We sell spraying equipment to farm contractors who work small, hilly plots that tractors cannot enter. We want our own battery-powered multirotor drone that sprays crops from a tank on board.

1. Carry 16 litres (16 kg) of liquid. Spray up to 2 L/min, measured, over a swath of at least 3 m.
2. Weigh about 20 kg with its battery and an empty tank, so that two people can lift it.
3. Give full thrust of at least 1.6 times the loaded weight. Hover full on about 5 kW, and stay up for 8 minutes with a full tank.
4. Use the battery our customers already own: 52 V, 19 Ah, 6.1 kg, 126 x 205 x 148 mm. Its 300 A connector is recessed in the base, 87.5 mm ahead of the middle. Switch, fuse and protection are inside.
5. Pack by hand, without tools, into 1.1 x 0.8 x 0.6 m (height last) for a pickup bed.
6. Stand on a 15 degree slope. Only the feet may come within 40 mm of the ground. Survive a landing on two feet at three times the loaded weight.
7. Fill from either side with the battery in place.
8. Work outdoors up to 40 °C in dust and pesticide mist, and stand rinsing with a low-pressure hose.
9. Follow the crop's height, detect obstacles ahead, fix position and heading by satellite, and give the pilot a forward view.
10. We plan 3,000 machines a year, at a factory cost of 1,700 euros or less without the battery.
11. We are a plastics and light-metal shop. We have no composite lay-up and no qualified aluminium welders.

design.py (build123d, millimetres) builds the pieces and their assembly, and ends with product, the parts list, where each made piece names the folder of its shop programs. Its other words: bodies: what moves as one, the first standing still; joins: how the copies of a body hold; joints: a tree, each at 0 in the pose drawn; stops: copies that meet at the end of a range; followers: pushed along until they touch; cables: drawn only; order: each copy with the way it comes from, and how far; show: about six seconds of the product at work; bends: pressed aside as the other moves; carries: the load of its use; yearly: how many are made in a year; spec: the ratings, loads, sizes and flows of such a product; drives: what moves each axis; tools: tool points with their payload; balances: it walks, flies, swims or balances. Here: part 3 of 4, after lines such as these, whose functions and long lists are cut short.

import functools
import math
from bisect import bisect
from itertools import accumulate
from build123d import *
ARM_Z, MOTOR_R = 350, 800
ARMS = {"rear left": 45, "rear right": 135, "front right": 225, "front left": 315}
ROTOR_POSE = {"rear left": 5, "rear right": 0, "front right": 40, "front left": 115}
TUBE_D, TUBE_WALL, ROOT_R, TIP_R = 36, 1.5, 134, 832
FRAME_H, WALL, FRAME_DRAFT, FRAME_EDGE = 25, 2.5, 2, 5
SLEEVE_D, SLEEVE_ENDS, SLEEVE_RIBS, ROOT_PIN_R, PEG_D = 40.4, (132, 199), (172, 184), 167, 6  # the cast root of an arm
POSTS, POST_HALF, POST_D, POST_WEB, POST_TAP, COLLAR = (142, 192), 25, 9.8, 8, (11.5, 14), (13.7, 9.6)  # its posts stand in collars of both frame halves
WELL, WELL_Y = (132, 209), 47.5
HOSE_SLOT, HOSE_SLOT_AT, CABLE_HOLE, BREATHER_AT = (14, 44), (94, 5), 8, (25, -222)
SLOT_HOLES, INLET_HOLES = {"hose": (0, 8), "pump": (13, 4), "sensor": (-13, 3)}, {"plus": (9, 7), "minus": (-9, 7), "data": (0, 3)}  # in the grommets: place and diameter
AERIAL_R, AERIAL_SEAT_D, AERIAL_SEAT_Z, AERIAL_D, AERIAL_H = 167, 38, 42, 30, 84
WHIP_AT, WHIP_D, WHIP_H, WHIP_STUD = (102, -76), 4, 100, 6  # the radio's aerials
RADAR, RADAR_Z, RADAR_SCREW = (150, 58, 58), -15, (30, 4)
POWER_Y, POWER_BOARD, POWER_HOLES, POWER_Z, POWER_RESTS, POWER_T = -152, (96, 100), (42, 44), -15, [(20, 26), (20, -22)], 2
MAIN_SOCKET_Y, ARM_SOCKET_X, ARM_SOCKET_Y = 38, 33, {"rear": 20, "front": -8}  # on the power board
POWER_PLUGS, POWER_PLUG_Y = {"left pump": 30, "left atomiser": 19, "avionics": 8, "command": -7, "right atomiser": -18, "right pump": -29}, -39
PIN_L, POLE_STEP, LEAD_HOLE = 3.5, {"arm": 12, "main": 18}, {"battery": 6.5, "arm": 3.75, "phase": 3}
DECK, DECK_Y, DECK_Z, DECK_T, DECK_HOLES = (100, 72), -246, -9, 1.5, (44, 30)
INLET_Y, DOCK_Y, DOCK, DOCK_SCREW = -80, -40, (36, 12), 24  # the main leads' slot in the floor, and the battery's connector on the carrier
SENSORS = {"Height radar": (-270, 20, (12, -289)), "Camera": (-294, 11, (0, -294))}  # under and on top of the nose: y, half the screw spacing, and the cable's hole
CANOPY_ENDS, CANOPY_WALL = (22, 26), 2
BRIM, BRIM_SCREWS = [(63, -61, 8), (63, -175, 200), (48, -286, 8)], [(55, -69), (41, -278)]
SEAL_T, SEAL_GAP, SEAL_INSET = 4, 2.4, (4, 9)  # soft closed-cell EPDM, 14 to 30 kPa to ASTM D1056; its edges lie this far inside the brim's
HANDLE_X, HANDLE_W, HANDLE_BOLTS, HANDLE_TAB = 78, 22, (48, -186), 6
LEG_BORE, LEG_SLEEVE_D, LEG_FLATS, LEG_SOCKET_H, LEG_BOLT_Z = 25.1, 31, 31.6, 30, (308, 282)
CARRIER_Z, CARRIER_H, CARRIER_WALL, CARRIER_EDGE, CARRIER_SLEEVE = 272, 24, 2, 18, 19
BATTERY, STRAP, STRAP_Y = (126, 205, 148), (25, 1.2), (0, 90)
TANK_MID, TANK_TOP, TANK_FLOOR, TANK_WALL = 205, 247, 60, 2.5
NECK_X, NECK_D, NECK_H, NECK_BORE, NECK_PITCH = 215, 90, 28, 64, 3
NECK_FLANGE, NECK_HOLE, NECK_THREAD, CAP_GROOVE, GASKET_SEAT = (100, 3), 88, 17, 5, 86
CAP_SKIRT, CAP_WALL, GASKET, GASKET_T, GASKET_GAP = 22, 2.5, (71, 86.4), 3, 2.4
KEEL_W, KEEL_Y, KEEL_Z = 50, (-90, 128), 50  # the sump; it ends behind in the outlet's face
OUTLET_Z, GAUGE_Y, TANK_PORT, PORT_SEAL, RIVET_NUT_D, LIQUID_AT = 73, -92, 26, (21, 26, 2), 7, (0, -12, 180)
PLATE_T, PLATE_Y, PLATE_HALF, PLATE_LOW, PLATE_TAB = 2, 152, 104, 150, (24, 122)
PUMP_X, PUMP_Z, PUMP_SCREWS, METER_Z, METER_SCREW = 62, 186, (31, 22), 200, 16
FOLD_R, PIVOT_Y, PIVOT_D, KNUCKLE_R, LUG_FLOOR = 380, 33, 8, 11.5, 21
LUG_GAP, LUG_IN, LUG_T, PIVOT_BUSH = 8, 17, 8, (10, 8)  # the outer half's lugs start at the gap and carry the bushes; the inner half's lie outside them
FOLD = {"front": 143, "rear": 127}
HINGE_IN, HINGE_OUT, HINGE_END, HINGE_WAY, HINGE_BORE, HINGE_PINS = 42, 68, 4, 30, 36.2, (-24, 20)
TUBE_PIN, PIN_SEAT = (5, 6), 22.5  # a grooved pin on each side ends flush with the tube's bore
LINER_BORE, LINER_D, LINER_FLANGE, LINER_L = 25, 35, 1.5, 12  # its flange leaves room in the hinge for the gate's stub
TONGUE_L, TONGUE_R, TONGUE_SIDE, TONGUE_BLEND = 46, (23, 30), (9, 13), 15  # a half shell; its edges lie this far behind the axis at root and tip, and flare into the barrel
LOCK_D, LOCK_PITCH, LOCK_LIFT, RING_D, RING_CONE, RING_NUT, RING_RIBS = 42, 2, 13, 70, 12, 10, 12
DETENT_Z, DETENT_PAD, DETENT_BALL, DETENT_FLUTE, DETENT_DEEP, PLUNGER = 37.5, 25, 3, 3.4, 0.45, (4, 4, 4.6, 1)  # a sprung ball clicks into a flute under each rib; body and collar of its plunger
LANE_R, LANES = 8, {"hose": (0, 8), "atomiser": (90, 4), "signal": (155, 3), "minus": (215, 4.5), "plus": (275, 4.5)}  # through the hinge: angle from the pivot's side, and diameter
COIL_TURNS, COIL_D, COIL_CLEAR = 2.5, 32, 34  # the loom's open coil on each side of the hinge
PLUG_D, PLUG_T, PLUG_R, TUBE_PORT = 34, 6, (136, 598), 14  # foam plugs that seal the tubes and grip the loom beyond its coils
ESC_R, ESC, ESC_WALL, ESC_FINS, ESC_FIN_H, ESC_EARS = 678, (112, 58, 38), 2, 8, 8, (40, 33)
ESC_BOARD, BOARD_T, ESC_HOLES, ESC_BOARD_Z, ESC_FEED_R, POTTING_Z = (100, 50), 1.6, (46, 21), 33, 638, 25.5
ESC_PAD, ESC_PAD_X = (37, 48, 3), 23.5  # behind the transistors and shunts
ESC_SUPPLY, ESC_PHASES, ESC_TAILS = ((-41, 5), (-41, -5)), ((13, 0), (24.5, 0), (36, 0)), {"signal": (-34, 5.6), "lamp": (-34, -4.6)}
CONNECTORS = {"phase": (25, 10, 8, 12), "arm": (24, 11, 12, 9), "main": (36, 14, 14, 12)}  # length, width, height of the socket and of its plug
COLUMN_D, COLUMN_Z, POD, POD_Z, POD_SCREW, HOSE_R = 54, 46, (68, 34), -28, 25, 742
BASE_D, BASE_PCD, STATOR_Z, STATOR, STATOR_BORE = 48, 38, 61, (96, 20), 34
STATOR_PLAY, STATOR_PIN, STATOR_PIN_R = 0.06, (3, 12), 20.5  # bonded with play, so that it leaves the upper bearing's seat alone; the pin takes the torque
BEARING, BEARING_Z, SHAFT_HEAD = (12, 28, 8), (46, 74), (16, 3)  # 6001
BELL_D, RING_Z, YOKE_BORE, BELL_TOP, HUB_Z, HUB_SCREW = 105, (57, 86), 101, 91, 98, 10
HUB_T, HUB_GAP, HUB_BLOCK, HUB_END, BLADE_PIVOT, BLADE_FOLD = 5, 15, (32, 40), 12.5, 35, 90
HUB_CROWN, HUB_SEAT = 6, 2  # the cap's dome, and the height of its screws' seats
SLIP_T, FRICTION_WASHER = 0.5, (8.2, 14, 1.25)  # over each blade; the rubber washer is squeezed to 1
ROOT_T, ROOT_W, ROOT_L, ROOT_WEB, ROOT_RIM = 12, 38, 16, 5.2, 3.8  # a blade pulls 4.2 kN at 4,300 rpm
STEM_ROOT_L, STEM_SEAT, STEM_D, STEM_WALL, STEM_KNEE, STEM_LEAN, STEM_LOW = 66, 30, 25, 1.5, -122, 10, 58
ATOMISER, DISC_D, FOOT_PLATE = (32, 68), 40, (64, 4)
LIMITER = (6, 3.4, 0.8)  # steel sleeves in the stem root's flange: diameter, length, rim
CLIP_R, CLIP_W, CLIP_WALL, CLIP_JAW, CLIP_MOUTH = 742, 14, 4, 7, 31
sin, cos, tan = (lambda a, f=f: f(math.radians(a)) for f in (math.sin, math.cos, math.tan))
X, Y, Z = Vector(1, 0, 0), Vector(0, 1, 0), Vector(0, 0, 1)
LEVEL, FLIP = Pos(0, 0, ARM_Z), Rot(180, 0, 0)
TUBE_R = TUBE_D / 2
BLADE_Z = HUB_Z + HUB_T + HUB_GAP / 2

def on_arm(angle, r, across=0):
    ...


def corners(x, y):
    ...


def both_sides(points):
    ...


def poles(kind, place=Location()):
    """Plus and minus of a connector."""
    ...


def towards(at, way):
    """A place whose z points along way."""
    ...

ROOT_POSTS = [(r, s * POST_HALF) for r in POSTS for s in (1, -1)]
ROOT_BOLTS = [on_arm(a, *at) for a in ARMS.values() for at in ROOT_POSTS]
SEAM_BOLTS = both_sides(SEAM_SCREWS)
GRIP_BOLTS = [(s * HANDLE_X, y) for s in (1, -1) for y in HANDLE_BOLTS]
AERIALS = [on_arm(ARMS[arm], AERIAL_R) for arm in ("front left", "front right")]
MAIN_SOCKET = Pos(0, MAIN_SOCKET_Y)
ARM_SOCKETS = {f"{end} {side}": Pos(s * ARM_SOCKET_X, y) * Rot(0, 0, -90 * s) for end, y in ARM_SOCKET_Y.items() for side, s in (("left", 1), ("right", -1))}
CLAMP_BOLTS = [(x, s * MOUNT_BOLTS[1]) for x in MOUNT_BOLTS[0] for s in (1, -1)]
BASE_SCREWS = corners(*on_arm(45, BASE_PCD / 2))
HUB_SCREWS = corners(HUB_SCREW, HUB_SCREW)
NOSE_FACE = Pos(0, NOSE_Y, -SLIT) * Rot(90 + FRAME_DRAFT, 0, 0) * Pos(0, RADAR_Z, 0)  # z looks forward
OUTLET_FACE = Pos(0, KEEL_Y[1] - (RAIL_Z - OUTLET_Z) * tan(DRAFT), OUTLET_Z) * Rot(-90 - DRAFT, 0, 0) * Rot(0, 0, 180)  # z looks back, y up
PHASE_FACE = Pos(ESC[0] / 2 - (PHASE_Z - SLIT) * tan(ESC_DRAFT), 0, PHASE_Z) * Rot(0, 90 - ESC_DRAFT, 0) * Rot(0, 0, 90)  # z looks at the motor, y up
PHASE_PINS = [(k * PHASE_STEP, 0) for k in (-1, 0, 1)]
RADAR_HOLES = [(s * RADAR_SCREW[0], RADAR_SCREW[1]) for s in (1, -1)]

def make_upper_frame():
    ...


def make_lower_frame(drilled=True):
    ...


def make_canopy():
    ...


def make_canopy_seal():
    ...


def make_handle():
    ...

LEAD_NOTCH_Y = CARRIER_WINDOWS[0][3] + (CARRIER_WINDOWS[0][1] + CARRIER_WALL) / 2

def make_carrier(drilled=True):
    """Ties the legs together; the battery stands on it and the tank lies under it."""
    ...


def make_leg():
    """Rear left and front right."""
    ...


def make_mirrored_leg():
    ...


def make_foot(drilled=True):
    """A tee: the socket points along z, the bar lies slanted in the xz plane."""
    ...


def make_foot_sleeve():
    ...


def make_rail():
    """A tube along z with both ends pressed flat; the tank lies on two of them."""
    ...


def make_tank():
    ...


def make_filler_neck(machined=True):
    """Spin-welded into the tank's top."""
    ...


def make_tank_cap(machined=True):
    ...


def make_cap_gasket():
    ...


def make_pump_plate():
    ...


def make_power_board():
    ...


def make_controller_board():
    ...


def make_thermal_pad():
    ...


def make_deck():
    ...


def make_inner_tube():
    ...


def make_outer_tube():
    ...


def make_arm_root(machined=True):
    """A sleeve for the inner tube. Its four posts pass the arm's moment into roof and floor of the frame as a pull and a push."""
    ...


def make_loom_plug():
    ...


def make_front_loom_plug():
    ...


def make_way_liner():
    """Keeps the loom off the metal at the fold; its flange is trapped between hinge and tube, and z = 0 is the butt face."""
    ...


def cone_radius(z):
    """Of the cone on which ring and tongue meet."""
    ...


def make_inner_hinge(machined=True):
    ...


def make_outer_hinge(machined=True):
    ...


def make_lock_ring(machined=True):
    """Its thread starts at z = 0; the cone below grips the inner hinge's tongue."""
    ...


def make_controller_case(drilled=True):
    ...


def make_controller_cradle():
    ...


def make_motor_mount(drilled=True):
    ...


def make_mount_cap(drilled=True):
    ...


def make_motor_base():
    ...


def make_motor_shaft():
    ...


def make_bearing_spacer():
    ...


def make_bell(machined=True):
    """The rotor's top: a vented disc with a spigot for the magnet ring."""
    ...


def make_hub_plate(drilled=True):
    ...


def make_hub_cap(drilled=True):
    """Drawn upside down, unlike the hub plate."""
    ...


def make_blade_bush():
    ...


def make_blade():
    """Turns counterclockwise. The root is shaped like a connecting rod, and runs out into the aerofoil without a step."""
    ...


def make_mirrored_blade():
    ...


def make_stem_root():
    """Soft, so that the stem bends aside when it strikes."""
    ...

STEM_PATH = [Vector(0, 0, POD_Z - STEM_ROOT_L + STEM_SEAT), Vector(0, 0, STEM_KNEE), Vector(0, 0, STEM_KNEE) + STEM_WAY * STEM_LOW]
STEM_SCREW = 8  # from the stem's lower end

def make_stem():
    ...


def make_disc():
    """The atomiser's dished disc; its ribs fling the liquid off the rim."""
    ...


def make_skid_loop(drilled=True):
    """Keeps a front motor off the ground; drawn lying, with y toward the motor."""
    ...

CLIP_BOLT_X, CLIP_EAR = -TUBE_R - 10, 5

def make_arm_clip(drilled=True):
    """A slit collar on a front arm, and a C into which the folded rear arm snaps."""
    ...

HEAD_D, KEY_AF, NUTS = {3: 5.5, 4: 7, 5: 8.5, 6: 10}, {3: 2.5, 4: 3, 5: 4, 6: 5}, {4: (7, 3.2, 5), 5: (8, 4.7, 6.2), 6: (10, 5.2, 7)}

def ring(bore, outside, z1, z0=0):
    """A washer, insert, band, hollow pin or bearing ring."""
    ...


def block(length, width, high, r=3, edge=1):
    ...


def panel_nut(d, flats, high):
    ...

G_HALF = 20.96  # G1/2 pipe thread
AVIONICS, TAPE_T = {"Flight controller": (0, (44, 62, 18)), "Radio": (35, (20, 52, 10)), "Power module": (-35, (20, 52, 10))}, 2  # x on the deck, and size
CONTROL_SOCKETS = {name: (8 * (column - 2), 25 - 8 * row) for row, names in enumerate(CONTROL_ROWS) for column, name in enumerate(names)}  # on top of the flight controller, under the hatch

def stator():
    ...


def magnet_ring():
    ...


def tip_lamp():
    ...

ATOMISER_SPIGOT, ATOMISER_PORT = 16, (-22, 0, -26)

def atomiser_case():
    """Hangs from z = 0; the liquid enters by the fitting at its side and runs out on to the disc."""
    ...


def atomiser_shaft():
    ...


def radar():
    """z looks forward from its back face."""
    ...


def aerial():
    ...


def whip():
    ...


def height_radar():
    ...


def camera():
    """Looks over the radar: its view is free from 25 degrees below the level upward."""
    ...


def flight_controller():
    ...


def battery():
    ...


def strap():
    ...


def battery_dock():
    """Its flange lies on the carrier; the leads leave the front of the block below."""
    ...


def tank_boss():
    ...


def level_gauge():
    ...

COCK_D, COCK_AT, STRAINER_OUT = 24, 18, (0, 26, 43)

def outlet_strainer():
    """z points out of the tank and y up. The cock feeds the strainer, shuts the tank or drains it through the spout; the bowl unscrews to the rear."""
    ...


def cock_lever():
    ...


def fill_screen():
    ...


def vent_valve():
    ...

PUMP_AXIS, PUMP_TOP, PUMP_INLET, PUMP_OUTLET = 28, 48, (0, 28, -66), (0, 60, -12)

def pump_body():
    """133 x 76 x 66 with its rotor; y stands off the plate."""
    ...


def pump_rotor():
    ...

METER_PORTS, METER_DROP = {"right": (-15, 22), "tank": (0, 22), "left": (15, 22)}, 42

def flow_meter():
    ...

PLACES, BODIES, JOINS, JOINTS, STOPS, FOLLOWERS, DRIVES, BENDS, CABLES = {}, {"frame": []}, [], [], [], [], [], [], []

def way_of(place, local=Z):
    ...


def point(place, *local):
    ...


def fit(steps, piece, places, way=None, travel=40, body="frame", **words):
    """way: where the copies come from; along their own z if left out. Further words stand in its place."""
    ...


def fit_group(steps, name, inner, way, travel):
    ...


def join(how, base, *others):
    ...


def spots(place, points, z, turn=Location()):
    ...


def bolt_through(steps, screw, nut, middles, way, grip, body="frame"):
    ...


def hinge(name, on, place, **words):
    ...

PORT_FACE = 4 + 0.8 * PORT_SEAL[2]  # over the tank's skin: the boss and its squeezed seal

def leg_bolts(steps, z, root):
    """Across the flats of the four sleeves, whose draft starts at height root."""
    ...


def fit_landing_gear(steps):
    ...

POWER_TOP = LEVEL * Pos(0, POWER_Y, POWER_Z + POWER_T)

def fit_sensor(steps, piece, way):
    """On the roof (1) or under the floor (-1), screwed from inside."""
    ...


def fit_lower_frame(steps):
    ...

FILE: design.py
def fit_motor(steps, arm, motor, hub):
    """Base, bearings, stator and rotor, screwed to the mount."""
    inner, turning, body, rotor, up = [], [], f"{arm} arm", f"{arm} rotor", Z
    base = fit(inner, "Motor base", motor, body=body)
    for z, way in zip(BEARING_Z, (-up, up)):
        if way == up:
            fit(inner, "Bearing spacer", motor * Pos(0, 0, BEARING_Z[0] + BEARING[2]), body=rotor)
        rings = [fit(inner, "Bearing outer ring", motor * Pos(0, 0, z), way, 15, body), fit([], "Bearing inner ring", motor * Pos(0, 0, z), body=rotor)]
        inner[-1]["put"] = rings
        join("press", base, rings[0])
    join("press", base, fit(inner, "Spring pin", motor * Pos(STATOR_PIN_R, 0, STATOR_Z + 5), body=body))
    coils = fit(inner, "Stator", motor * Pos(0, 0, STATOR_Z), body=body)
    join("glue", base, coils)
    bell = fit(turning, "Bell", hub, body=rotor)
    join("press", bell, fit(turning, "Motor shaft", hub, travel=60, body=rotor))
    magnets = fit(turning, "Magnet ring", hub, -up, body=rotor)
    join("glue", bell, magnets)
    fit_group(inner, f"{arm} bell", turning, up, 50)
    fit(inner, "Thrust washer", hub * Pos(0, 0, COLUMN_Z) * FLIP, travel=10, body=rotor)
    fit(inner, "Screw M6x12", hub * Pos(0, 0, COLUMN_Z - 2) * FLIP, travel=20, body=rotor)  # it carries thrust but no torque
    mount = fit(inner, "Motor mount", motor, -up, 20, body)
    fit(inner, "Screw M4x12", spots(motor, BASE_SCREWS, COLUMN_Z - 4, FLIP), travel=60, body=body)
    fit_group(steps, f"{arm} motor", inner, up, 40)
    hinge(rotor, body, motor * Pos(0, 0, STATOR_Z))
    DRIVES.append({"joint": rotor, "by": [coils, magnets], "rated": 3.3, "peak": 6, "speed": 25800})  # 35 and 63 A in the phases
    return mount


def fit_controller(steps, arm, at, tube):
    """Wired and potted on the bench; its tails are threaded through the tube as it is set on."""
    inner, body = [], f"{arm} arm"
    case = fit(inner, "Controller case", at, body=body)
    outlet = fit(inner, "Phase socket", at * PHASE_FACE, travel=10, body=body)
    face = at * Pos(0, 0, ESC_BOARD_Z) * FLIP
    join("glue", case, outlet, fit(inner, "Thermal pad", face * Pos(ESC_PAD_X, 0, -ESC_PAD[2] + 0.25), body=body))
    fit(inner, "Controller board", face, body=body)
    fit(inner, "Screw M3x6", spots(face, corners(*ESC_HOLES), BOARD_T), body=body)
    join("glue", case, fit(inner, "Potting", at, body=body, in_place="poured"))
    fit_group(steps, f"{arm} controller", inner, Z, 40)
    cradle = fit(steps, "Controller cradle", at, -Z, 30, body)
    fit(steps, "Screw M4x12", spots(at, corners(*ESC_EARS), -4, FLIP), travel=20, body=body)
    join("clamp", tube, case, cradle)
    return outlet


def stem_end(motor):
    return motor * Pos(STEM_PATH[-1]) * Rot(0, -STEM_LEAN, 0)


def fit_stem(steps, arm, motor):
    body, name, end = f"{arm} arm", f"{arm} disc", stem_end(motor)
    root = fit(steps, "Stem root", motor * Pos(0, 0, POD_Z), -Z, 20, body)
    fit(steps, "Limiter", spots(motor, both_sides([(POD_SCREW, 0)]), POD_Z, FLIP), travel=10, body=body)
    fit(steps, "Button screw M4x10", spots(motor, both_sides([(POD_SCREW, 0)]), POD_Z - sum(LIMITER[1:]), FLIP), travel=15, body=body)
    band = fit(steps, "Ear clamp", motor * Pos(0, 0, POD_Z - STEM_ROOT_L + 8), -Z, 25, body)
    stem = fit(steps, "Stem", motor, -Z, 40, body)
    join("clamp", root, band)
    join("press", root, stem)
    disc = end * Pos(0, 0, -ATOMISER[1] - 10)
    parts = [fit(steps, "Atomiser motor", end, -way_of(end), 25, body), fit([], "Atomiser shaft", disc, body=name)]
    steps[-1]["put"] = parts
    fit(steps, "Button screw M3x6", [end * towards((0, s * STEM_D / 2, STEM_SCREW), Y * s) for s in (1, -1)], travel=10, body=body)
    fit(steps, "Atomiser disc", disc, -way_of(end), 15, name)
    fit(steps, "Screw M3x8", disc * FLIP, travel=15, body=name)
    hinge(name, body, disc)
    DRIVES.append({"joint": name, "by": parts, "rated": 0.02, "peak": 0.05, "speed": 120000})


def hand(arm):
    """1 if the arm folds counterclockwise; its rotor turns that way too."""
    return 1 if arm in ("front left", "rear right") else -1


def arm_place(arm, r=0):
    return LEVEL * Rot(0, 0, ARMS[arm]) * Pos(r, 0, 0)


def hub_place(arm):
    return arm_place(arm, MOTOR_R) * Rot(0, 0, ROTOR_POSE[arm] - ARMS[arm])


def stowed(arm):
    """Ring unscrewed and both blades folded back along the arm, a little clear of its neighbour's."""
    turn = (ARMS[arm] + 90 + hand(arm) * (-16 if "front" in arm else 16) - ROTOR_POSE[arm] + 180) % 360 - 180
    return {f"{arm} lock": LOCK_LIFT / LOCK_PITCH * 360, f"{arm} rotor": turn, f"{arm} blade 1": BLADE_FOLD, f"{arm} blade 2": -BLADE_FOLD}


CLIPS = {}


def fit_hinge_half(steps, piece, tube, fold, way, body):
    """Bonded and pinned on the tube's end; way is 1 for the outer half and -1 for the inner."""
    back = way_of(fold) * -way
    inner = []
    half = fit(inner, piece, fold, body=body)
    fit(inner, "Way liner", fold if way > 0 else fold * FLIP, travel=70, body=body)
    fit_group(steps, half.lower(), inner, back, 80)
    join("glue", tube, half)
    join("press", half, *fit(steps, "Grooved pin", [fold * towards((s * PIN_SEAT, 0, HINGE_PINS[way > 0]), X * s) for s in (1, -1)], travel=12, body=body))
    return half


def fit_detent(steps, arm, fold, knuckle):
    body, name = f"{arm} arm", f"{arm} detent"
    seat = fold * towards((0, DETENT_PAD, DETENT_Z), Y)
    at = seat * Pos(0, 0, cone_radius(DETENT_Z) + DETENT_DEEP - DETENT_PAD - DETENT_BALL / 2)
    case, ball = fit(steps, "Plunger", seat, travel=10, body=body), fit([], "Plunger ball", at, body=name)
    steps[-1]["put"].append(ball)
    join("press", knuckle, case)
    JOINTS.append({"name": name, "type": "slide", "on": body, "moves": name, "at": point(at, 0, 0, 0), "axis": tuple(way_of(seat)), "range": [-0.9, 0]})
    return ball


def fit_arm(steps, arm):
    inner, (end, side), s, body = [], arm.split(), hand(arm), f"{arm} arm"
    axis, motor = arm_place(arm), arm_place(arm, MOTOR_R)
    out = way_of(axis, X)
    fold = arm_place(arm, FOLD_R) * Plane((0, 0, 0), x_dir=-Z * s, z_dir=X).location
    pivot = arm_place(arm, FOLD_R) * Pos(0, s * PIVOT_Y, 0)
    plug = "Loom plug" if end == "rear" else "Front loom plug"
    plugs = [arm_place(arm, r + PLUG_T / 2) * Plane((0, 0, 0), x_dir=Y * s, z_dir=X * s).location for r in PLUG_R]

    tube = fit(inner, "Outer tube", axis, body=body)
    join("press", tube, fit(inner, plug, plugs[1], -out, 230, body))
    ports = [arm_place(arm, ESC_FEED_R), *([arm_place(arm, HOSE_R) * FLIP] if end == "rear" else [])]
    join("press", tube, *fit(inner, "Tube grommet", ports, travel=10, body=body))
    knuckle = fit_hinge_half(inner, "Outer hinge", tube, fold, 1, body)
    join("press", knuckle, *fit(inner, "Pivot bush", [fold * towards((k * (LUG_IN - 0.6), PIVOT_Y, 0), X * k) for k in (1, -1)], travel=12, body=body))
    ball = fit_detent(inner, arm, fold, knuckle)
    lock = fit(inner, "Lock ring", fold * Pos(0, 0, TONGUE_L), out, 440, f"{arm} lock")
    FOLLOWERS.append({"joint": f"{arm} detent", "between": [ball, lock], "toward": 1})
    if end == "front":
        clip = arm_place(arm, CLIP_R) * Plane((0, 0, 0), x_dir=-Y * s, z_dir=X).location
        CLIPS[side] = fit(inner, "Arm clip", clip, out, 110, body)
        bolt_through(inner, "Screw M4x20", "Nut M4", [point(clip, CLIP_BOLT_X, 0, 0)], [Z], 2 * CLIP_EAR + 2, body)
        join("clamp", tube, CLIPS[side])
    outlet = fit_controller(inner, arm, arm_place(arm, ESC_R), tube)
    join("glue", tube, fit(inner, "Tip lamp", arm_place(arm, TIP_R) * Rot(0, 90, 0), travel=20, body=body))
    mount = fit_motor(inner, arm, motor, hub_place(arm))
    cap = fit(inner, "Mount cap", motor, -Z, 30, body)
    join("clamp", tube, mount, cap)
    fit(inner, "Screw M4x12", spots(motor, CLAMP_BOLTS, -5, FLIP), travel=20, body=body)
    join("press", outlet, fit(inner, "Phase plug", arm_place(arm, ESC_R) * PHASE_FACE, body=body, path=[tuple(way_of(axis * PHASE_FACE) * 7), (0, 0, 12), tuple(way_of(axis, Y) * -80 * s)]))
    if end == "rear":
        join("press", cap, fit(inner, "Stem grommet", motor * Pos(0, 0, POD_Z) * FLIP, travel=12, body=body))
        fit_stem(inner, arm, motor)
    else:
        fit(inner, "Skid loop", motor * Pos(0, 0, POD_Z) * Rot(90, 0, 0), -Z, 20, body)
        fit(inner, "Button screw M4x10", spots(motor, both_sides([(POD_SCREW, 0)]), POD_Z - FOOT_PLATE[1], FLIP), travel=15, body=body)

    root = []
    stub = fit(root, "Inner tube", axis)
    join("press", stub, fit(root, plug, plugs[0], -out, 20))
    sleeve = fit(root, "Arm root", axis, -out, 75)
    join("glue", stub, sleeve)
    join("press", sleeve, *fit(root, "Grooved pin", [axis * towards((ROOT_PIN_R, k * PIN_SEAT, 0), Y * k) for k in (1, -1)], travel=12))
    fork = fit_hinge_half(root, "Inner hinge", stub, fold, -1, "frame")
    fit_group(inner, f"{arm} root", root, -out, 60)
    fit(inner, "Pivot screw", pivot * Pos(0, 0, LUG_IN + LUG_T), travel=70)
    fit(inner, "Nut M6", pivot * Pos(0, 0, -LUG_IN - LUG_T) * FLIP, travel=15)
    fit_group(steps, body, inner, Z, 60)
    fit(steps, "Root screw", spots(axis, ROOT_POSTS, -FRAME_H, FLIP), travel=15)

    first = stowed(arm) if end == "front" else {**stowed(f"front {side}"), **stowed(arm), f"front {side} arm": FOLD["front"]}
    hinge(body, "frame", pivot if s > 0 else pivot * FLIP, range=[0, FOLD[end]], after=first)
    JOINTS.append({"name": f"{arm} lock", "type": "screw", "on": body, "moves": f"{arm} lock", "at": point(fold, 0, 0, TONGUE_L), "axis": tuple(out), "pitch": LOCK_PITCH,
                   "range": [0, ((HINGE_OUT - TONGUE_L) / LOCK_PITCH + 0.5) * 360], "comes_out": True, "holds_by": [ball, lock]})
    STOPS.append({"joint": body, "at": 0, "between": [knuckle, fork]})
    if end == "front":
        STOPS.append({"joint": body, "at": FOLD[end], "between": [knuckle, fork]})
    else:
        STOPS.append({"joint": body, "at": FOLD[end], "between": [tube, CLIPS[side]]})
        BENDS.append([CLIPS[side], tube])


def fit_propeller(steps, arm):
    """Built on the bench: the two screws stand up through the plate, and washers and blades are threaded on to them."""
    inner, hub, rotor = [], hub_place(arm), f"{arm} rotor"
    plate = fit(inner, "Hub plate", hub * Pos(0, 0, HUB_Z + HUB_T), body=rotor)
    roots, face = [hub * Rot(0, 0, a) * Pos(BLADE_PIVOT, 0, BLADE_Z) for a in (0, 180)], HUB_GAP / 2 + HUB_T
    fit(inner, "Blade screw", [at * Pos(0, 0, -face) * FLIP for at in roots], body=rotor)
    washers = fit(inner, "Blade washer", [at * Pos(0, 0, -HUB_GAP / 2) for at in roots], body=rotor)
    for k, (at, washer) in enumerate(zip(roots, washers), 1):
        name, moulding = f"{arm} blade {k}", []
        bush = fit(moulding, "Blade bush", at, body=name)
        blade = fit(moulding, "Blade" if hand(arm) > 0 else "Mirrored blade", at, body=name)
        join("overmould", bush, blade)
        fit_group(inner, name, moulding, Z, 40)
        hinge(name, rotor, at, range=[-BLADE_FOLD, BLADE_FOLD], holds_by=[washer, blade])
        STOPS.extend({"joint": name, "at": s * BLADE_FOLD, "between": [blade, plate]} for s in (1, -1))
    fit(inner, "Slip washer", [at * Pos(0, 0, ROOT_T / 2) for at in roots], travel=22, body=rotor)
    fit(inner, "Friction washer", [at * Pos(0, 0, ROOT_T / 2 + SLIP_T) for at in roots], travel=22, body=rotor)
    fit(inner, "Hub cap", hub * Pos(0, 0, HUB_Z + HUB_T + HUB_GAP) * FLIP, Z, 22, rotor)
    fit(inner, "Nut M6", [at * Pos(0, 0, face) for at in roots], travel=15, body=rotor)
    fit_group(steps, f"{arm} propeller", inner, Z, 15)
    fit(steps, "Screw M4x35", spots(hub, HUB_SCREWS, BLADE_Z + face + HUB_SEAT), body=rotor)


def fit_upper_frame(steps):
    inner = []
    frame = fit(inner, "Upper frame", LEVEL)
    join("press", frame, *fit(inner, "Insert M3", spots(LEVEL, both_sides(BRIM_SCREWS), FRAME_H), travel=10))
    fit(inner, "Aerial", spots(LEVEL, AERIALS, AERIAL_SEAT_Z), travel=15)
    fit(inner, "Aerial nut", spots(LEVEL, AERIALS, AERIAL_SEAT_Z - WALL, FLIP), travel=45)
    fit(inner, "Whip", spots(LEVEL, both_sides([WHIP_AT]), FRAME_H), travel=15)
    fit(inner, "Whip nut", spots(LEVEL, both_sides([WHIP_AT]), FRAME_H - WALL, FLIP), travel=30)
    fit_sensor(inner, "Camera", 1)
    fit_group(steps, "upper frame", inner, Z, 60)
    fit(steps, "Root screw", spots(LEVEL, ROOT_BOLTS, FRAME_H), travel=15)
    fit(steps, "Frame screw", spots(LEVEL, SEAM_BOLTS, FRAME_H), travel=60)
    fit(steps, "Handle", spots(LEVEL, both_sides([(HANDLE_X, 0)]), FRAME_H))
    fit(steps, "Screw M5x65", spots(LEVEL, GRIP_BOLTS, FRAME_H + HANDLE_TAB), travel=70)
    fit(steps, "Nut M5", spots(LEVEL, GRIP_BOLTS, -FRAME_H, FLIP), travel=16)
    return frame


def close_bay(steps, lower, upper, sockets):
    """Every lead is plugged in through the hatch."""
    under = Pos(0, 0, -FRAME_H) * Rot(0, 180, 0)
    join("press", lower, *fit(steps, "Slot grommet", spots(LEVEL, both_sides([HOSE_SLOT_AT]), 0, under), travel=10))
    join("press", lower, fit(steps, "Inlet grommet", LEVEL * Pos(0, INLET_Y) * under * Rot(0, 0, 90), travel=10))
    plugs = [fit(steps, "Main plug", POWER_TOP * MAIN_SOCKET, travel=45), *fit(steps, "Arm plug", [POWER_TOP * at for at in ARM_SOCKETS.values()], travel=45)]
    for pair in zip(sockets, plugs):
        join("press", *pair)
    join("glue", upper, fit(steps, "Canopy seal", LEVEL * Pos(0, 0, FRAME_H)))
    fit(steps, "Canopy", LEVEL * Pos(0, 0, FRAME_H + SEAL_GAP))
    fit(steps, "Button screw M3x10", spots(LEVEL, both_sides(BRIM_SCREWS), FRAME_H + SEAL_GAP + CANOPY_WALL), travel=15)


def fit_all():
    steps, airframe = [], []
    fit_landing_gear(steps)
    lower, sockets = fit_lower_frame(airframe)
    for arm in sorted(ARMS):
        fit_arm(airframe, arm)
    join("glue", lower, *(fit(airframe, bead, LEVEL, in_place="poured") for bead in ("Frame seal", "Well seal")))
    upper = fit_upper_frame(airframe)
    fit_group(steps, "airframe", airframe, Z, 60)
    leg_bolts(steps, LEG_BOLT_Z[0], ARM_Z - FRAME_H)
    close_bay(steps, lower, upper, sockets)
    for arm in ARMS:
        fit_propeller(steps, arm)
    pack = fit(steps, "Battery", Pos(0, WELL_Y, CARRIER_Z), travel=190)
    for band in fit(steps, "Battery strap", spots(Location(), [(0, y) for y in STRAP_Y], CARRIER_Z), in_place="tied"):
        join("tie", pack, band)  # buckled round battery and carrier
    return steps


ORDER = fit_all()

#   52 V, 105 A hovering and 258 A peak: battery (own switch, fuse and protection) - 300 A connector on the carrier - 6 AWG - main plug - power board
#   52 V, 31 A rated and 63 A peak each: arm plug - 12 AWG through the arm - potted controller board, which limits the current - phase plug - stator
#   12 V, made on each controller board: gate drivers, processor and the lamp at the arm's tip
#   52 V, 1.2 A each, fused: two pumps and two atomisers, each with its own driver, on three cores (plus, ground, pulse) from a sealed plug of the power board
#   52 V, 0.8 A, fused: power module, which gives 12 V to radio, radars and camera and 5 V to flight controller, flow meter and gauge
#   Spray command: flight controller - six cores - power board, which passes a pulse to each pump and atomiser and returns the bus voltage; without its pulse a unit stands still
#   Battery data: charge, current and temperature by CAN - data contacts of the connector - flight controller, which warns and flies home
#   Other signals: flight controller - each controller board (throttle out; speed, current and temperature back), sensors, aerials, radio - whips
#   No brakes, encoders or stop button: the radio disarms the motors, and the battery's switch, or lifting it out, cuts everything
#   Liquid: sump - dip tube - cock - strainer - flow meter - pumps - 8 mm hoses inside the rear arms - atomisers; every hose ends in a compression fitting
RED, DARK, HOSE = "red rubber", "black rubber", "#3a3a38 rubber"
UNIT_Z, PLUG_TOP, HOSE_BEND = DECK_Z + DECK_T + TAPE_T, 10, 26


def via(place, *points, body="frame"):
    return [(body, Vector(point(place, *p))) for p in points]


def cable(d, finish, *runs):
    route = [stop for run in runs for stop in run]
    legs = [(b - a).normalized() for (_, a), (_, b) in zip(route, route[1:])]
    ways = [legs[0], *((a + b).normalized() for a, b in zip(legs, legs[1:])), legs[-1]]
    CABLES.append({"d": d, "finish": finish, "through": [[body, tuple(at), tuple(way)] for (body, at), way in zip(route, ways)]})


def in_tube(arm, lane, r, turns=COIL_TURNS, out=LANE_R):
    """A point of a lane that has turned so far from where it lies in the hinge."""
    across, up = on_arm(LANES[lane][0] + 360 * turns, out)
    return r, hand(arm) * across, up


def through_arm(arm, lane, end):
    """From the root of the inner tube to radius end. The loom is set in an open coil on each side of the hinge: the two give 150 mm or more,
    of which folding draws out 55 (hose) to 100, and they pull it back in as the arm opens."""
    wide, steps = (COIL_D - LANES[lane][1]) / 2, round(6 * COIL_TURNS)

    def coil(r0, r1, way):
        return [in_tube(arm, lane, r0 + (r1 - r0) * k / steps, way * k / 6, min(wide, LANE_R + 2.5 * min(k, steps - k))) for k in range(steps + 1)]

    inner = [in_tube(arm, lane, ROOT_R - 6), in_tube(arm, lane, PLUG_R[0] + PLUG_T), *coil(FOLD_R - COIL_CLEAR, PLUG_R[0] + PLUG_T + 12, -1)[::-1], in_tube(arm, lane, FOLD_R - LINER_L, 0)]
    outer = [in_tube(arm, lane, FOLD_R + LINER_L, 0), *coil(FOLD_R + COIL_CLEAR, PLUG_R[1] - 12, 1), *(in_tube(arm, lane, r) for r in (PLUG_R[1], end))]
    return via(arm_place(arm), *inner) + via(arm_place(arm), *outer, body=f"{arm} arm")


def to_root(arm, h, x=0):
    """From beside the power board toward the open end of an arm."""
    s = 1 if "left" in arm else -1
    way = [(53, -112), (56, -88), (70, -76)] if "front" in arm else [(56, -100), (76 + x, -66), (83 + x, -25), (90 + x, 36), (82 + x, 66)]
    return via(LEVEL, *((s * x, y, h) for x, y in way))


def on_top(piece, x=0, y=0):
    middle, size = AVIONICS[piece]
    return LEVEL * Pos(middle + x, DECK_Y + y, UNIT_Z + size[2])


def from_control(name, way=Y):
    """Up out of a socket of the flight controller, and over toward way."""
    return via(on_top("Flight controller", *CONTROL_SOCKETS[name]), (0, 0, 0), (0, 0, 4), way * 9 + Z * 13, *([way * 26 + Z * (12 if way == Y else 4)] if way.Y else []))


def rearward(name, h):
    """From the flight controller over the power board's plugs."""
    x = CONTROL_SOCKETS[name][0]
    return from_control(name) + via(LEVEL, (x + math.copysign(26, x), POWER_Y + 5, h))


def from_plug(name):
    return via(POWER_TOP * Pos(POWER_PLUGS[name], POWER_PLUG_Y), (0, 0, PLUG_TOP), (0, 0, PLUG_TOP + 6))


def to_spray(name, s):
    return from_plug(name) + via(POWER_TOP, (POWER_PLUGS[name] + 5 * s, POWER_PLUG_Y + 11, 28), (s * 46, 14, 27))


def from_poles(kind, place, reach):
    """The ends of plus and minus at an angled plug."""
    _, width, mouth, high = CONNECTORS[kind]
    return [via(place, *((x, width / 2 + out, mouth + high / 2) for out in (0, reach))) for x, _ in poles(kind)]


def down_slot(line, s):
    y = HOSE_SLOT_AT[1] + SLOT_HOLES[line][0]
    return via(LEVEL, *((s * HOSE_SLOT_AT[0], y, z) for z in (4 - FRAME_H, -FRAME_H - 1)))


def wire_arm(arm):
    (end, side), body = arm.split(), f"{arm} arm"
    s, axis, motor, case = 1 if side == "left" else -1, arm_place(arm), arm_place(arm, MOTOR_R), arm_place(arm, ESC_R)
    board = case * Pos(0, 0, ESC_BOARD_Z - BOARD_T) * FLIP
    for lane, finish, start, (u, v), h in zip(("plus", "minus"), (RED, DARK), from_poles("arm", POWER_TOP * ARM_SOCKETS[arm], 4), ESC_SUPPLY, (6, 1)):
        cable(4.5, finish, start, via(POWER_TOP, (s * 55, ARM_SOCKET_Y[end] + 22, 14 + h)) if end == "front" else [], to_root(arm, h if end == "front" else h - 10), through_arm(arm, lane, PLUG_R[1] + PLUG_T),
              via(axis, (ESC_FEED_R - 15, -v * 0.6, 0), (ESC_FEED_R - 3, -v * 0.55, 10), (ESC_FEED_R - 2, -v * 0.55, TUBE_R), body=body), via(board, (u, v, 0), body=body))
    cable(3, DARK, rearward(arm, 18), to_root(arm, 12), through_arm(arm, "signal", PLUG_R[1] + PLUG_T),
          via(axis, (ESC_FEED_R - 10, -2, -2), (ESC_FEED_R + 2, -2, 9), (ESC_FEED_R + 3, -2, TUBE_R), body=body), via(board, (*ESC_TAILS["signal"], 0), body=body))
    cable(2, DARK, via(board, (*ESC_TAILS["lamp"], 0), body=body), via(axis, (ESC_FEED_R + 3, 2, TUBE_R), (ESC_FEED_R + 10, 2, 8), (ESC_R, 0, 8), (TIP_R - 10, 0, 6), body=body))
    _, width, mouth, high = CONNECTORS["phase"]
    for (u, v), (t, _) in zip(ESC_PHASES, (PHASE_PINS[0], PHASE_PINS[2], PHASE_PINS[1])):
        cable(3.5, DARK, via(board, (u, v, 0), (u + 4, -t / 2, 6), (u + 10, -t, 7), body=body), via(case * PHASE_FACE, (t, 0, -PIN_L), body=body))
        cable(3.5, DARK, via(case * PHASE_FACE, *((t, width / 2 + up, mouth + high / 2) for up in (0, 4)), body=body), via(motor, (-42, t, STATOR_Z - 8), (-41, t, STATOR_Z - 3.5), body=body))
    if end == "front":
        return
    stem = stem_end(motor)
    cable(4, DARK, to_spray(f"{side} atomiser", s), to_root(arm, 6), through_arm(arm, "atomiser", ESC_R), via(axis, (HOSE_R, 9 * hand(arm), 2), body=body),
          via(motor, (-18, 0, 0), (-5, 0, -6), (0, 0, -TUBE_R), (0, 0, POD_Z), (0, 0, STEM_KNEE), body=body), via(stem, (0, 0, ATOMISER_SPIGOT), body=body))
    pump, (slot_x, slot_y), (bx, by, bz) = Pos(s * PUMP_X, PLATE_Y + PLATE_T, PUMP_Z), HOSE_SLOT_AT, ATOMISER_PORT
    cable(8, HOSE, via(pump, PUMP_OUTLET, (0, 60, 50)), via(Location(), (s * 70, 180, 286), (s * 78, 130, 292)),
          via(LEVEL, *((s * slot_x, slot_y + HOSE_BEND * (1 - cos(a)), WALL / 2 - FRAME_H + HOSE_BEND * sin(a)) for a in range(-90, 91, 45)), (s * 90, 62, 2)), through_arm(arm, "hose", HOSE_R - 45),
          via(axis, (HOSE_R - 12, 0, -7), (HOSE_R, 0, -TUBE_R), (HOSE_R + 8, 0, -34), body=body), via(motor, (-26, 0, -58), (-21, 0, -90), (-18, 0, STEM_KNEE - 10), body=body),
          via(stem, (bx, by, bz + 20), ATOMISER_PORT, body=body))
    cable(4, DARK, to_spray(f"{side} pump", s), to_root(arm, 1, -4)[:3], via(LEVEL, (s * 84, slot_y + 2, -5)), down_slot("pump", s),
          via(Location(), (s * 90, 36, 306), (s * 86, 150, 286), (s * 92, 176, 255)), via(pump, (s * 31, PUMP_AXIS, 42), (s * 23, PUMP_AXIS, 36)))
    (x, y), meter = METER_PORTS[side], Pos(0, PLATE_Y + PLATE_T, METER_Z)
    loop = [(x + (s * PUMP_X - x) * (1 - cos(a)) / 2, y + (PUMP_AXIS - y) * a / 180, -98 - HOSE_BEND * sin(a)) for a in range(0, 181, 45)]
    cable(8, HOSE, via(meter, (x, y, -METER_DROP), (x, y, -80), *loop), via(pump, PUMP_INLET))


def wire_body():
    meter, outlet, dock = Pos(0, PLATE_Y + PLATE_T, METER_Z), OUTLET_FACE * Pos(0, 0, PORT_FACE), {}
    for line, (x, _) in INLET_HOLES.items():
        dock[line] = (via(Pos(x, 0, CARRIER_Z), (0, DOCK_Y - DOCK[1] / 2, -10), (0, LEAD_NOTCH_Y + 8, -10), (0, LEAD_NOTCH_Y - 6, -4), (0, INLET_Y - 2, 16))
                      + via(LEVEL, (x, INLET_Y, -FRAME_H - 1), (x, INLET_Y, 8 - FRAME_H)))
    for line, finish, end in zip(("plus", "minus"), (RED, DARK), from_poles("main", POWER_TOP * MAIN_SOCKET, 4)):
        cable(7, finish, dock[line], end[::-1])
    cable(3, DARK, dock["data"], via(LEVEL, (0, INLET_Y - 6, 8), (0, POWER_Y + MAIN_SOCKET_Y, 19)), from_control("battery")[::-1])
    cable(4, DARK, from_plug("command"), from_control("command")[::-1])
    cable(4, DARK, from_plug("avionics"), via(LEVEL, (-6, POWER_Y - 52, 14), (-30, POWER_Y - 60, 17)), via(on_top("Power module", 0, 16), (0, 0, 4), (0, 0, 0)))
    for piece, way in (("Power module", -X), ("Radio", X)):
        cable(3, DARK, from_control(piece, way), via(on_top(piece, 0, CONTROL_SOCKETS[piece][1] - 4), (0, 0, 10), (0, 0, 0)))
    ahead = DECK_Y - DECK[1] / 2
    x, y = SENSORS["Height radar"][2]
    cable(3, DARK, from_control("Height radar", -Y), via(LEVEL, (x, ahead + 4, 15), (x, y, 3), (x, y, -FRAME_H)))
    x, y = SENSORS["Camera"][2]
    cable(3, DARK, from_control("Camera", -Y), via(LEVEL, (x - 6, ahead + 4, 16), (x - 2, y + 3, 17), (x, y, FRAME_H)))
    cable(4, DARK, from_control("Radar", -Y), via(LEVEL, (0, ahead + 4, 15), (0, ahead - 7, 2)), via(LEVEL * NOSE_FACE, (0, RADAR_SCREW[1], -4), (0, RADAR_SCREW[1], 0)))
    for side, s in (("left", 1), ("right", -1)):
        arm, (x, y) = f"front {side}", WHIP_AT
        cable(2, DARK, via(on_top("Radio", 4 * s, 18), (0, 0, 0), (0, 4, 12)), via(LEVEL, (s * 30, POWER_Y - 38, 20), (s * 56, POWER_Y + 20, 20), (s * (x - 26), y - 12, 14), (s * (x - 6), y, 8), (s * x, y, FRAME_H - 8)))
        beside = -12 * hand(arm)
        cable(2, DARK, rearward(f"{side} aerial", 20), to_root(arm, 17)[:2],
              via(arm_place(arm), (ROOT_R - 14, beside, 19), (POSTS[0], beside, 19.5), (AERIAL_R - 12, beside / 2, 21.2), (AERIAL_R - 2, 0, 27), (AERIAL_R, 0, AERIAL_SEAT_Z - 9)))
    cable(3, DARK, rearward("gauge", 15), to_root("rear left", -4, 6)[:2], via(LEVEL, (91, -20, -9)), down_slot("sensor", 1),
          via(Location(), (86, -24, 304), (70, -75, 286), (30, GAUGE_Y, 282), (0, GAUGE_Y, TANK_TOP + PORT_FACE + 9)))
    cable(3, DARK, rearward("flow meter", 15), to_root("rear right", -4, 6)[:2], via(LEVEL, (-91, -20, -9)), down_slot("sensor", -1),
          via(Location(), (-80, 6, 306), (-70, 60, 302), (-68, 156, 300), (-20, 172, 265)), via(meter, (0, 18, 28)))
    cable(10, HOSE, via(outlet, (0, 0, -20), (0, 0, -32)), via(Location(), (0, 50, KEEL_Z + 9), (0, 0, KEEL_Z + 8)))
    cable(12, HOSE, via(outlet, STRAINER_OUT), via(meter, (*METER_PORTS["tank"], -METER_DROP)))


wire_body()
for arm in ARMS:
    wire_arm(arm)


def thread(d, pitch, start, end, male=False):
    return {"male": male, "d": d, "pitch": pitch, "from": tuple(start), "to": tuple(end)}


def tapped(d, places, z0, z1):
    return [thread(d, {3: 0.5, 4: 0.7, 5: 0.8, 6: 1}[d], (x, y, z0), (x, y, z1)) for x, y in places]


def made(folder, material, finish, **words):
    return {"folder": folder, "material": material, "finish": finish, **words}


def unit(name, material, finish, grams, **words):
    return {"bought": name, "material": material, "finish": finish, "grams": grams, **words}


NYLON, CASTING, TUBING, SHEET = "PA6-GF30", "aluminium A380", "aluminium 6061-T6", "aluminium 5052-H32"
BLACK, GREY, COATED, ANODISED = "black plastic", "dark grey plastic", "black paint", "#1d1d20 anodised"
MOTOR = "frameless brushless outrunner motor 96 x 20, 100 rpm/V, 52 V 1600 W"
PUMP = "brushless motor with driver and diaphragm pump head, 52 V 60 W, 5 L/min, 3.5 bar, IP67"
SPINNER = "brushless atomiser motor with driver and anti-drip valve, 52 V 60 W, IP55"
STRAINER = "suction strainer G1/2 with three-way ball valve (feed, shut, drain) and screw bowl, for 12 mm hose"
DETENT = "press-fit spring plunger 4 x 5 with ball, 3 to 7 N"
SCREWS = [(3, 6), (3, 8), (4, 10), (4, 12), (4, 20), (4, 35), (5, 35), (5, 40), (5, 65), (6, 12), (6, 40)]
BUTTON_SCREWS = [(3, 6), (3, 10), (4, 10)]

PIECES = {
    "Lower frame": made("lower_frame", NYLON, BLACK),
    "Upper frame": made("upper_frame", NYLON, BLACK),
    "Canopy": made("canopy", "ASA", "#7a2622 plastic"),
    "Canopy seal": made("canopy_seal", "foam", "black foam"),
    "Handle": made("handle", NYLON, BLACK),
    "Carrier": made("carrier", NYLON, BLACK),
    "Leg": made("leg", TUBING, ANODISED),
    "Mirrored leg": made("mirrored_leg", TUBING, ANODISED),
    "Foot": made("foot", NYLON, BLACK),
    "Foot sleeve": made("foot_sleeve", "rubber EPDM", "black rubber"),
    "Tank rail": made("rail", TUBING, ANODISED),
    "Tank": made("tank", "HDPE", "#eeeadf plastic"),
    "Filler neck": made("filler_neck", "HDPE", "#eeeadf plastic", threads=[thread(NECK_D, NECK_PITCH, (0, 0, NECK_H - NECK_THREAD), (0, 0, NECK_H), True)]),
    "Tank cap": made("tank_cap", "PP", BLACK, threads=[thread(NECK_D, NECK_PITCH, (0, 0, -CAP_SKIRT), (0, 0, -GASKET_GAP - CAP_GROOVE))]),
    "Cap gasket": made("cap_gasket", "rubber FKM", "black rubber"),
    "Pump plate": made("pump_plate", SHEET, ANODISED),
    "Deck": made("deck", SHEET, ANODISED),
    "Power board": made("power_board", "FR4", "green"),
    "Controller board": made("controller_board", "FR4", "green"),
    "Thermal pad": made("thermal_pad", "silicone", "grey rubber"),  # self-adhesive
    "Inner tube": made("inner_tube", TUBING, ANODISED),
    "Outer tube": made("outer_tube", TUBING, ANODISED),
    "Arm root": made("arm_root", CASTING, "aluminium"),
    "Loom plug": made("loom_plug", "foam", "black foam"),
    "Front loom plug": made("front_loom_plug", "foam", "black foam"),
    "Way liner": made("way_liner", "PA6", BLACK),
    "Inner hinge": made("inner_hinge", CASTING, COATED),
    "Outer hinge": made("outer_hinge", CASTING, COATED, threads=[thread(LOCK_D, LOCK_PITCH, (0, 0, TONGUE_L), (0, 0, HINGE_OUT), True)]),
    "Lock ring": made("lock_ring", NYLON, BLACK, threads=[thread(LOCK_D, LOCK_PITCH, (0, 0, 0), (0, 0, RING_NUT))]),
    "Controller case": made("controller_case", CASTING, COATED),
    "Controller cradle": made("controller_cradle", NYLON, BLACK),
    "Motor mount": made("motor_mount", CASTING, COATED),
    "Mount cap": made("mount_cap", CASTING, COATED),
    "Motor base": made("motor_base", TUBING, ANODISED),
    "Motor shaft": made("motor_shaft", "stainless steel 420", "stainless steel"),
    "Bearing spacer": made("bearing_spacer", TUBING, "aluminium"),
    "Bell": made("bell", CASTING, COATED),
    "Hub plate": made("hub_plate", CASTING, COATED),
    "Hub cap": made("hub_cap", CASTING, COATED),
    "Blade": made("blade", NYLON, GREY),
    "Mirrored blade": made("mirrored_blade", NYLON, GREY),
    "Blade bush": made("blade_bush", TUBING, "aluminium"),
    "Stem root": made("stem_root", "silicone", "black rubber"),
    "Stem": made("stem", TUBING, ANODISED),
    "Atomiser disc": made("disc", "acetal (POM)", BLACK),
    "Skid loop": made("skid_loop", NYLON, BLACK),
    "Arm clip": made("arm_clip", "TPU", BLACK),  # 60 Shore D
    "Stator": unit(MOTOR, "electrical steel", "copper", 430),
    "Magnet ring": unit(MOTOR, "steel", "blackened steel", 240),
    "Bearing outer ring": {"bought": "BEARING 6001"},  # sealed on both sides
    "Bearing inner ring": {"bought": "BEARING 6001"},
    "Pump": unit(PUMP, NYLON, BLACK, 340, threads=[thread(4, 0.7, (x, 0, z), (x, 9, z)) for x, z in corners(*PUMP_SCREWS)]),
    "Pump rotor": unit(PUMP, "steel", ANODISED, 60),
    "Atomiser motor": unit(SPINNER, "aluminium", ANODISED, 190, threads=[thread(3, 0.5, (0, s * 10.9, STEM_SCREW), (0, s * 4, STEM_SCREW)) for s in (1, -1)]),
    "Atomiser shaft": unit(SPINNER, "stainless steel", "stainless steel", 6, threads=tapped(3, [(0, 0)], 3, 11)),
    "Flow meter": unit("two-channel flow meter, 5 V, 0.3 to 5 L/min", "PP", BLACK, 70, threads=[thread(4, 0.7, (0, 0, s * METER_SCREW), (0, 10, s * METER_SCREW)) for s in (1, -1)]),
    "Level gauge": unit("float level gauge G1/2, 160 mm, 5 V", "PP", BLACK, 25, threads=[thread(G_HALF, 1.814, (0, 0, 0), (0, 0, -12), True)]),
    "Outlet strainer": unit(STRAINER, "PP", BLACK, 52, threads=[thread(G_HALF, 1.814, (0, 0, 0), (0, 0, -12), True)]),
    "Cock lever": unit(STRAINER, "PP", BLACK, 2),
    "Tank boss": unit("spin-weld tank boss G1/2", "HDPE", "#eeeadf plastic", 4, threads=[thread(G_HALF, 1.814, (0, 0, 4), (0, 0, -8))]),
    "Fill screen": unit("tank filler basket strainer 64 mm", "PP", "white plastic", 12),
    "Vent valve": unit("push-in tank breather valve 12 mm", "rubber EPDM", "black rubber", 3),
    "Battery": unit("lithium polymer battery 14S 51.8 V 19 Ah with switch, protection circuit, fuse, thermistor, charge counter with CAN and recessed 300 A connector", "PC", GREY, 6100),
    "Battery strap": unit("hook-and-loop battery strap 25 mm with buckle", "webbing", "black fabric", 14, flexible=True),
    "Battery socket": unit("sealed floating blind-mate connector, 2 poles of 300 A and 4 data contacts, flanged", "PA6", BLACK, 55, threads=tapped(3, both_sides([(DOCK_SCREW, 0)]), 0, 7)),
    "Flight controller": unit("flight controller with inertial sensors, barometer, RTK receiver and keyed sockets, 5 V 4 W", "aluminium", ANODISED, 90),
    "Radio": unit("2.4 GHz control and video radio, 12 V 3 W", "ABS", GREY, 25),
    "Power module": unit("step-down power module 60 V to 12 V and 5 V, 40 W", "aluminium", "aluminium", 35),
    "Damping pad": unit("self-adhesive damping foam pad 18 x 18 x 2", "foam", "grey foam", 0.3),
    "Radar": unit("obstacle radar 24 GHz with face seal, 12 V 5 W, IP67", "PC", GREY, 280, threads=tapped(4, RADAR_HOLES, 0, 10)),
    "Height radar": unit("terrain radar 24 GHz with face seal, 12 V 2 W, IP67", "PC", BLACK, 70, threads=tapped(3, both_sides([(SENSORS["Height radar"][1], 0)]), 0, -8)),
    "Camera": unit("pilot's camera with face seal, 12 V 2 W, IP67", "ABS", BLACK, 18, threads=tapped(3, both_sides([(SENSORS["Camera"][1], 0)]), 0, 8)),
    "Aerial": unit("helical GNSS antenna with sealed M10x1 stud", "ASA", BLACK, 35, threads=[thread(10, 1, (0, 0, 0), (0, 0, -9), True)]),
    "Tip lamp": unit("LED navigation lamp for 36 mm tube, with a sealed plug at its back, 12 V 1 W", "PC", GREY, 12),
    "Whip": unit("2.4 GHz whip antenna, 100 mm, with sealed M6 stud", "TPU", BLACK, 6, threads=[thread(WHIP_STUD, 1, (0, 0, 0), (0, 0, -8), True)]),
    "Aerial nut": {"bought": "ISO4035 M10x1"},
    "Whip nut": {"bought": "ISO4035 M6"},
    "Insert M3": {"bought": "INSERT M3x5"},
    "Insert M4": {"bought": "INSERT M4x8"},
    "Rivet nut": unit("closed-end knurled rivet nut M5", "stainless steel 316", "stainless steel", 3, threads=tapped(5, [(0, 0)], 1, -13)),
    "Spring pin": unit("spring pin ISO 8752 3 x 12", "stainless spring steel 301", "stainless steel", 0.4),
    "Grooved pin": unit("round head grooved pin ISO 8746 5 x 6", "stainless steel 303", "stainless steel", 1.7),
    "Pivot bush": unit("wrapped plain bush ISO 3547 8 x 10 x 8, PTFE lined", "stainless steel 316", "stainless steel", 1.6),
    "Plunger": unit(DETENT, "stainless steel", "stainless steel", 0.3),
    "Plunger ball": unit(DETENT, "stainless steel", "stainless steel", 0.1),
    "Ear clamp": unit("stepless ear clamp 31 mm", "stainless steel 304", "blackened steel", 4),
    "Thrust washer": unit("hardened washer 6.4 x 16 x 2", "stainless steel", "stainless steel", 2.6),
    "Blade washer": unit("nylon thrust washer 8.2 x 20 x 1.5", "PA6", "white plastic", 0.4),
    "Potting": unit("two-part silicone potting compound", "silicone", "black rubber", 40),
    "Phase socket": unit("sealed keyed panel socket, 3 poles, 70 A", "PA6", BLACK, 6),
    "Phase plug": unit("sealed keyed angled plug, 3 poles, 70 A", "PA6", BLACK, 8),
    "Stem grommet": unit("rubber grommet for a 4 mm cable in a 10 mm hole", "rubber EPDM", "black rubber", 0.7),
    "Slot grommet": unit("split sealing grommet 14 x 44 for lines of 8, 4 and 3 mm", "rubber EPDM", "black rubber", 3),
    "Inlet grommet": unit("split sealing grommet 14 x 44 for lines of 7, 7 and 3 mm", "rubber EPDM", "black rubber", 3),
    "Breather": unit("rubber vent plug with membrane for an 8 mm hole, IP67", "rubber EPDM", "black rubber", 1),
    "Frame seal": unit("bead of polyurethane sealant, 1.8 m", "rubber", "black rubber", 3),
    "Well seal": unit("bead of polyurethane sealant, 0.7 m", "rubber", "black rubber", 1),
    "Main socket": unit("keyed board socket, 2 poles, 300 A", "PA6", BLACK, 18),
    "Main plug": unit("keyed angled plug, 2 poles, 300 A", "PA6", BLACK, 20),
    "Arm socket": unit("keyed board socket, 2 poles, 90 A", "PA6", "yellow plastic", 5),
    "Arm plug": unit("keyed angled plug with snap-in contacts, 2 poles, 90 A", "PA6", "yellow plastic", 7),
    "Root screw": unit("flanged button head screw ISO 7380-2 M5 x 12", "stainless steel 304", "blackened stainless steel", 3.1, threads=[thread(5, 0.8, (0, 0, 0), (0, 0, -12), True)]),
    "Frame screw": unit("thread-forming screw for plastics 5 x 45, flanged socket head", "stainless steel 304", "blackened stainless steel", 7, threads=[thread(5, -2.2, (0, 0, -15), (0, 0, -45), True)]),
    "Slip washer": unit("nylon shim washer 8.2 x 20 x 0.5", "PA6", "white plastic", 0.15),
    "Friction washer": unit("rubber washer 8.2 x 14 x 1.25", "rubber EPDM", "black rubber", 0.15),
    "Port seal": unit("flat sealing washer G1/2, 21 x 26 x 2", "rubber FKM", "black rubber", 0.7),
    "Limiter": unit("flanged compression limiter for M4, 6 x 3.4", "stainless steel 304", "stainless steel", 1),
    "Tube grommet": unit("rubber grommet for a 14 mm hole", "rubber EPDM", "black rubber", 0.2),
    "Pivot screw": unit("shoulder screw ISO 7379 8 x 50 M6", "stainless steel", "stainless steel", 27, threads=[thread(6, 1, (0, 0, -50), (0, 0, -61), True)]),
    "Blade screw": unit("shoulder screw ISO 7379 8 x 25 M6", "stainless steel", "stainless steel", 17, threads=[thread(6, 1, (0, 0, -25), (0, 0, -36), True)]),
    **{f"Screw M{d}x{n}": {"bought": f"ISO4762 M{d}x{n}", "material": "stainless steel 304", "finish": "blackened stainless steel"} for d, n in SCREWS},
    **{f"Button screw M{d}x{n}": {"bought": f"ISO7380 M{d}x{n}", "material": "stainless steel 304", "finish": "blackened stainless steel"} for d, n in BUTTON_SCREWS},
    **{f"Nut M{d}": {"bought": f"ISO10511 M{d}", "material": "stainless steel 304", "finish": "stainless steel"} for d in NUTS},
}


def running(turns):
    """Rotors, pumps and discs after so many turns of the rotors."""
    return {**{f"{arm} rotor": hand(arm) * 360 * turns for arm in ARMS}, **{f"rear {side} disc": 720 * turns for side in ("left", "right")}, **{f"{side} pump": 360 * turns for side in ("left", "right")}}


STOWED = {joint: value for arm in ARMS for joint, value in stowed(arm).items()}
SHOW = [{"move": running(7), "seconds": 3, "steady": True},
        {"move": {joint: value + running(7).get(joint, 0) for joint, value in STOWED.items()}, "seconds": 1.2},
        *({"move": {f"{end} {side} arm": FOLD[end] for side in ("left", "right")}, "seconds": 1} for end in FOLD)]

if __name__ == "__main__":
    assembly = Compound(children=[
        PLACES["Lower frame"][0] * make_lower_frame(),  # Lower frame-1
        PLACES["Upper frame"][0] * make_upper_frame(),  # Upper frame-1
        PLACES["Canopy"][0] * make_canopy(),  # Canopy-1
        PLACES["Canopy seal"][0] * make_canopy_seal(),  # Canopy seal-1
        *[at * make_handle() for at in PLACES["Handle"]],  # Handle
        PLACES["Carrier"][0] * make_carrier(),  # Carrier-1
        *[at * make_leg() for at in PLACES["Leg"]],  # Leg
        *[at * make_mirrored_leg() for at in PLACES["Mirrored leg"]],  # Mirrored leg
        *[at * make_foot() for at in PLACES["Foot"]],  # Foot
        *[at * make_foot_sleeve() for at in PLACES["Foot sleeve"]],  # Foot sleeve
        *[at * make_rail() for at in PLACES["Tank rail"]],  # Tank rail
        PLACES["Tank"][0] * make_tank(),  # Tank-1
        *[at * make_filler_neck() for at in PLACES["Filler neck"]],  # Filler neck
        *[at * make_tank_cap() for at in PLACES["Tank cap"]],  # Tank cap
        *[at * make_cap_gasket() for at in PLACES["Cap gasket"]],  # Cap gasket
        PLACES["Pump plate"][0] * make_pump_plate(),  # Pump plate-1
        PLACES["Deck"][0] * make_deck(),  # Deck-1
        PLACES["Power board"][0] * make_power_board(),  # Power board-1
        *[at * make_controller_board() for at in PLACES["Controller board"]],  # Controller board
        *[at * make_thermal_pad() for at in PLACES["Thermal pad"]],  # Thermal pad
        *[at * make_inner_tube() for at in PLACES["Inner tube"]],  # Inner tube
        *[at * make_outer_tube() for at in PLACES["Outer tube"]],  # Outer tube
        *[at * make_arm_root() for at in PLACES["Arm root"]],  # Arm root
        *[at * make_loom_plug() for at in PLACES["Loom plug"]],  # Loom plug
        *[at * make_front_loom_plug() for at in PLACES["Front loom plug"]],  # Front loom plug
        *[at * make_way_liner() for at in PLACES["Way liner"]],  # Way liner
        *[at * make_inner_hinge() for at in PLACES["Inner hinge"]],  # Inner hinge
        *[at * make_outer_hinge() for at in PLACES["Outer hinge"]],  # Outer hinge
        *[at * make_lock_ring() for at in PLACES["Lock ring"]],  # Lock ring
        *[at * make_controller_case() for at in PLACES["Controller case"]],  # Controller case
        *[at * make_controller_cradle() for at in PLACES["Controller cradle"]],  # Controller cradle
        *[at * make_motor_mount() for at in PLACES["Motor mount"]],  # Motor mount
        *[at * make_mount_cap() for at in PLACES["Mount cap"]],  # Mount cap
        *[at * make_motor_base() for at in PLACES["Motor base"]],  # Motor base
        *[at * make_motor_shaft() for at in PLACES["Motor shaft"]],  # Motor shaft
        *[at * make_bearing_spacer() for at in PLACES["Bearing spacer"]],  # Bearing spacer
        *[at * make_bell() for at in PLACES["Bell"]],  # Bell
        *[at * make_hub_plate() for at in PLACES["Hub plate"]],  # Hub plate
        *[at * make_hub_cap() for at in PLACES["Hub cap"]],  # Hub cap
        *[at * make_blade() for at in PLACES["Blade"]],  # Blade
        *[at * make_mirrored_blade() for at in PLACES["Mirrored blade"]],  # Mirrored blade
        *[at * make_blade_bush() for at in PLACES["Blade bush"]],  # Blade bush
        *[at * make_stem_root() for at in PLACES["Stem root"]],  # Stem root
        *[at * make_stem() for at in PLACES["Stem"]],  # Stem
        *[at * make_disc() for at in PLACES["Atomiser disc"]],  # Atomiser disc
        *[at * make_skid_loop() for at in PLACES["Skid loop"]],  # Skid loop
        *[at * make_arm_clip() for at in PLACES["Arm clip"]],  # Arm clip
        *[at * stator() for at in PLACES["Stator"]],  # Stator
        *[at * magnet_ring() for at in PLACES["Magnet ring"]],  # Magnet ring
        *[at * ring(17.7, *BEARING[1:]) for at in PLACES["Bearing outer ring"]],  # Bearing outer ring
        *[at * ring(BEARING[0], 17.1, BEARING[2]) for at in PLACES["Bearing inner ring"]],  # Bearing inner ring
        *[at * pump_body() for at in PLACES["Pump"]],  # Pump
        *[at * pump_rotor() for at in PLACES["Pump rotor"]],  # Pump rotor
        *[at * atomiser_case() for at in PLACES["Atomiser motor"]],  # Atomiser motor
        *[at * atomiser_shaft() for at in PLACES["Atomiser shaft"]],  # Atomiser shaft
        PLACES["Flow meter"][0] * flow_meter(),  # Flow meter-1
        PLACES["Level gauge"][0] * level_gauge(),  # Level gauge-1
        PLACES["Outlet strainer"][0] * outlet_strainer(),  # Outlet strainer-1
        PLACES["Cock lever"][0] * cock_lever(),  # Cock lever-1
        *[at * tank_boss() for at in PLACES["Tank boss"]],  # Tank boss
        *[at * fill_screen() for at in PLACES["Fill screen"]],  # Fill screen
        *[at * vent_valve() for at in PLACES["Vent valve"]],  # Vent valve
        PLACES["Battery"][0] * battery(),  # Battery-1
        *[at * strap() for at in PLACES["Battery strap"]],  # Battery strap
        PLACES["Battery socket"][0] * battery_dock(),  # Battery socket-1
        PLACES["Flight controller"][0] * flight_controller(),  # Flight controller-1
        PLACES["Radio"][0] * block(*AVIONICS["Radio"][1]),  # Radio-1
        PLACES["Power module"][0] * block(*AVIONICS["Power module"][1]),  # Power module-1
        *[at * block(18, 18, TAPE_T, 1, 0) for at in PLACES["Damping pad"]],  # Damping pad
        PLACES["Radar"][0] * radar(),  # Radar-1
        PLACES["Height radar"][0] * height_radar(),  # Height radar-1
        PLACES["Camera"][0] * camera(),  # Camera-1
        *[at * aerial() for at in PLACES["Aerial"]],  # Aerial
        *[at * tip_lamp() for at in PLACES["Tip lamp"]],  # Tip lamp
        *[at * whip() for at in PLACES["Whip"]],  # Whip
        *[at * panel_nut(10, 16, 5) for at in PLACES["Aerial nut"]],  # Aerial nut
        *[at * panel_nut(WHIP_STUD, 10, 3.2) for at in PLACES["Whip nut"]],  # Whip nut
        *[at * ring(3, 4, -5) for at in PLACES["Insert M3"]],  # Insert M3
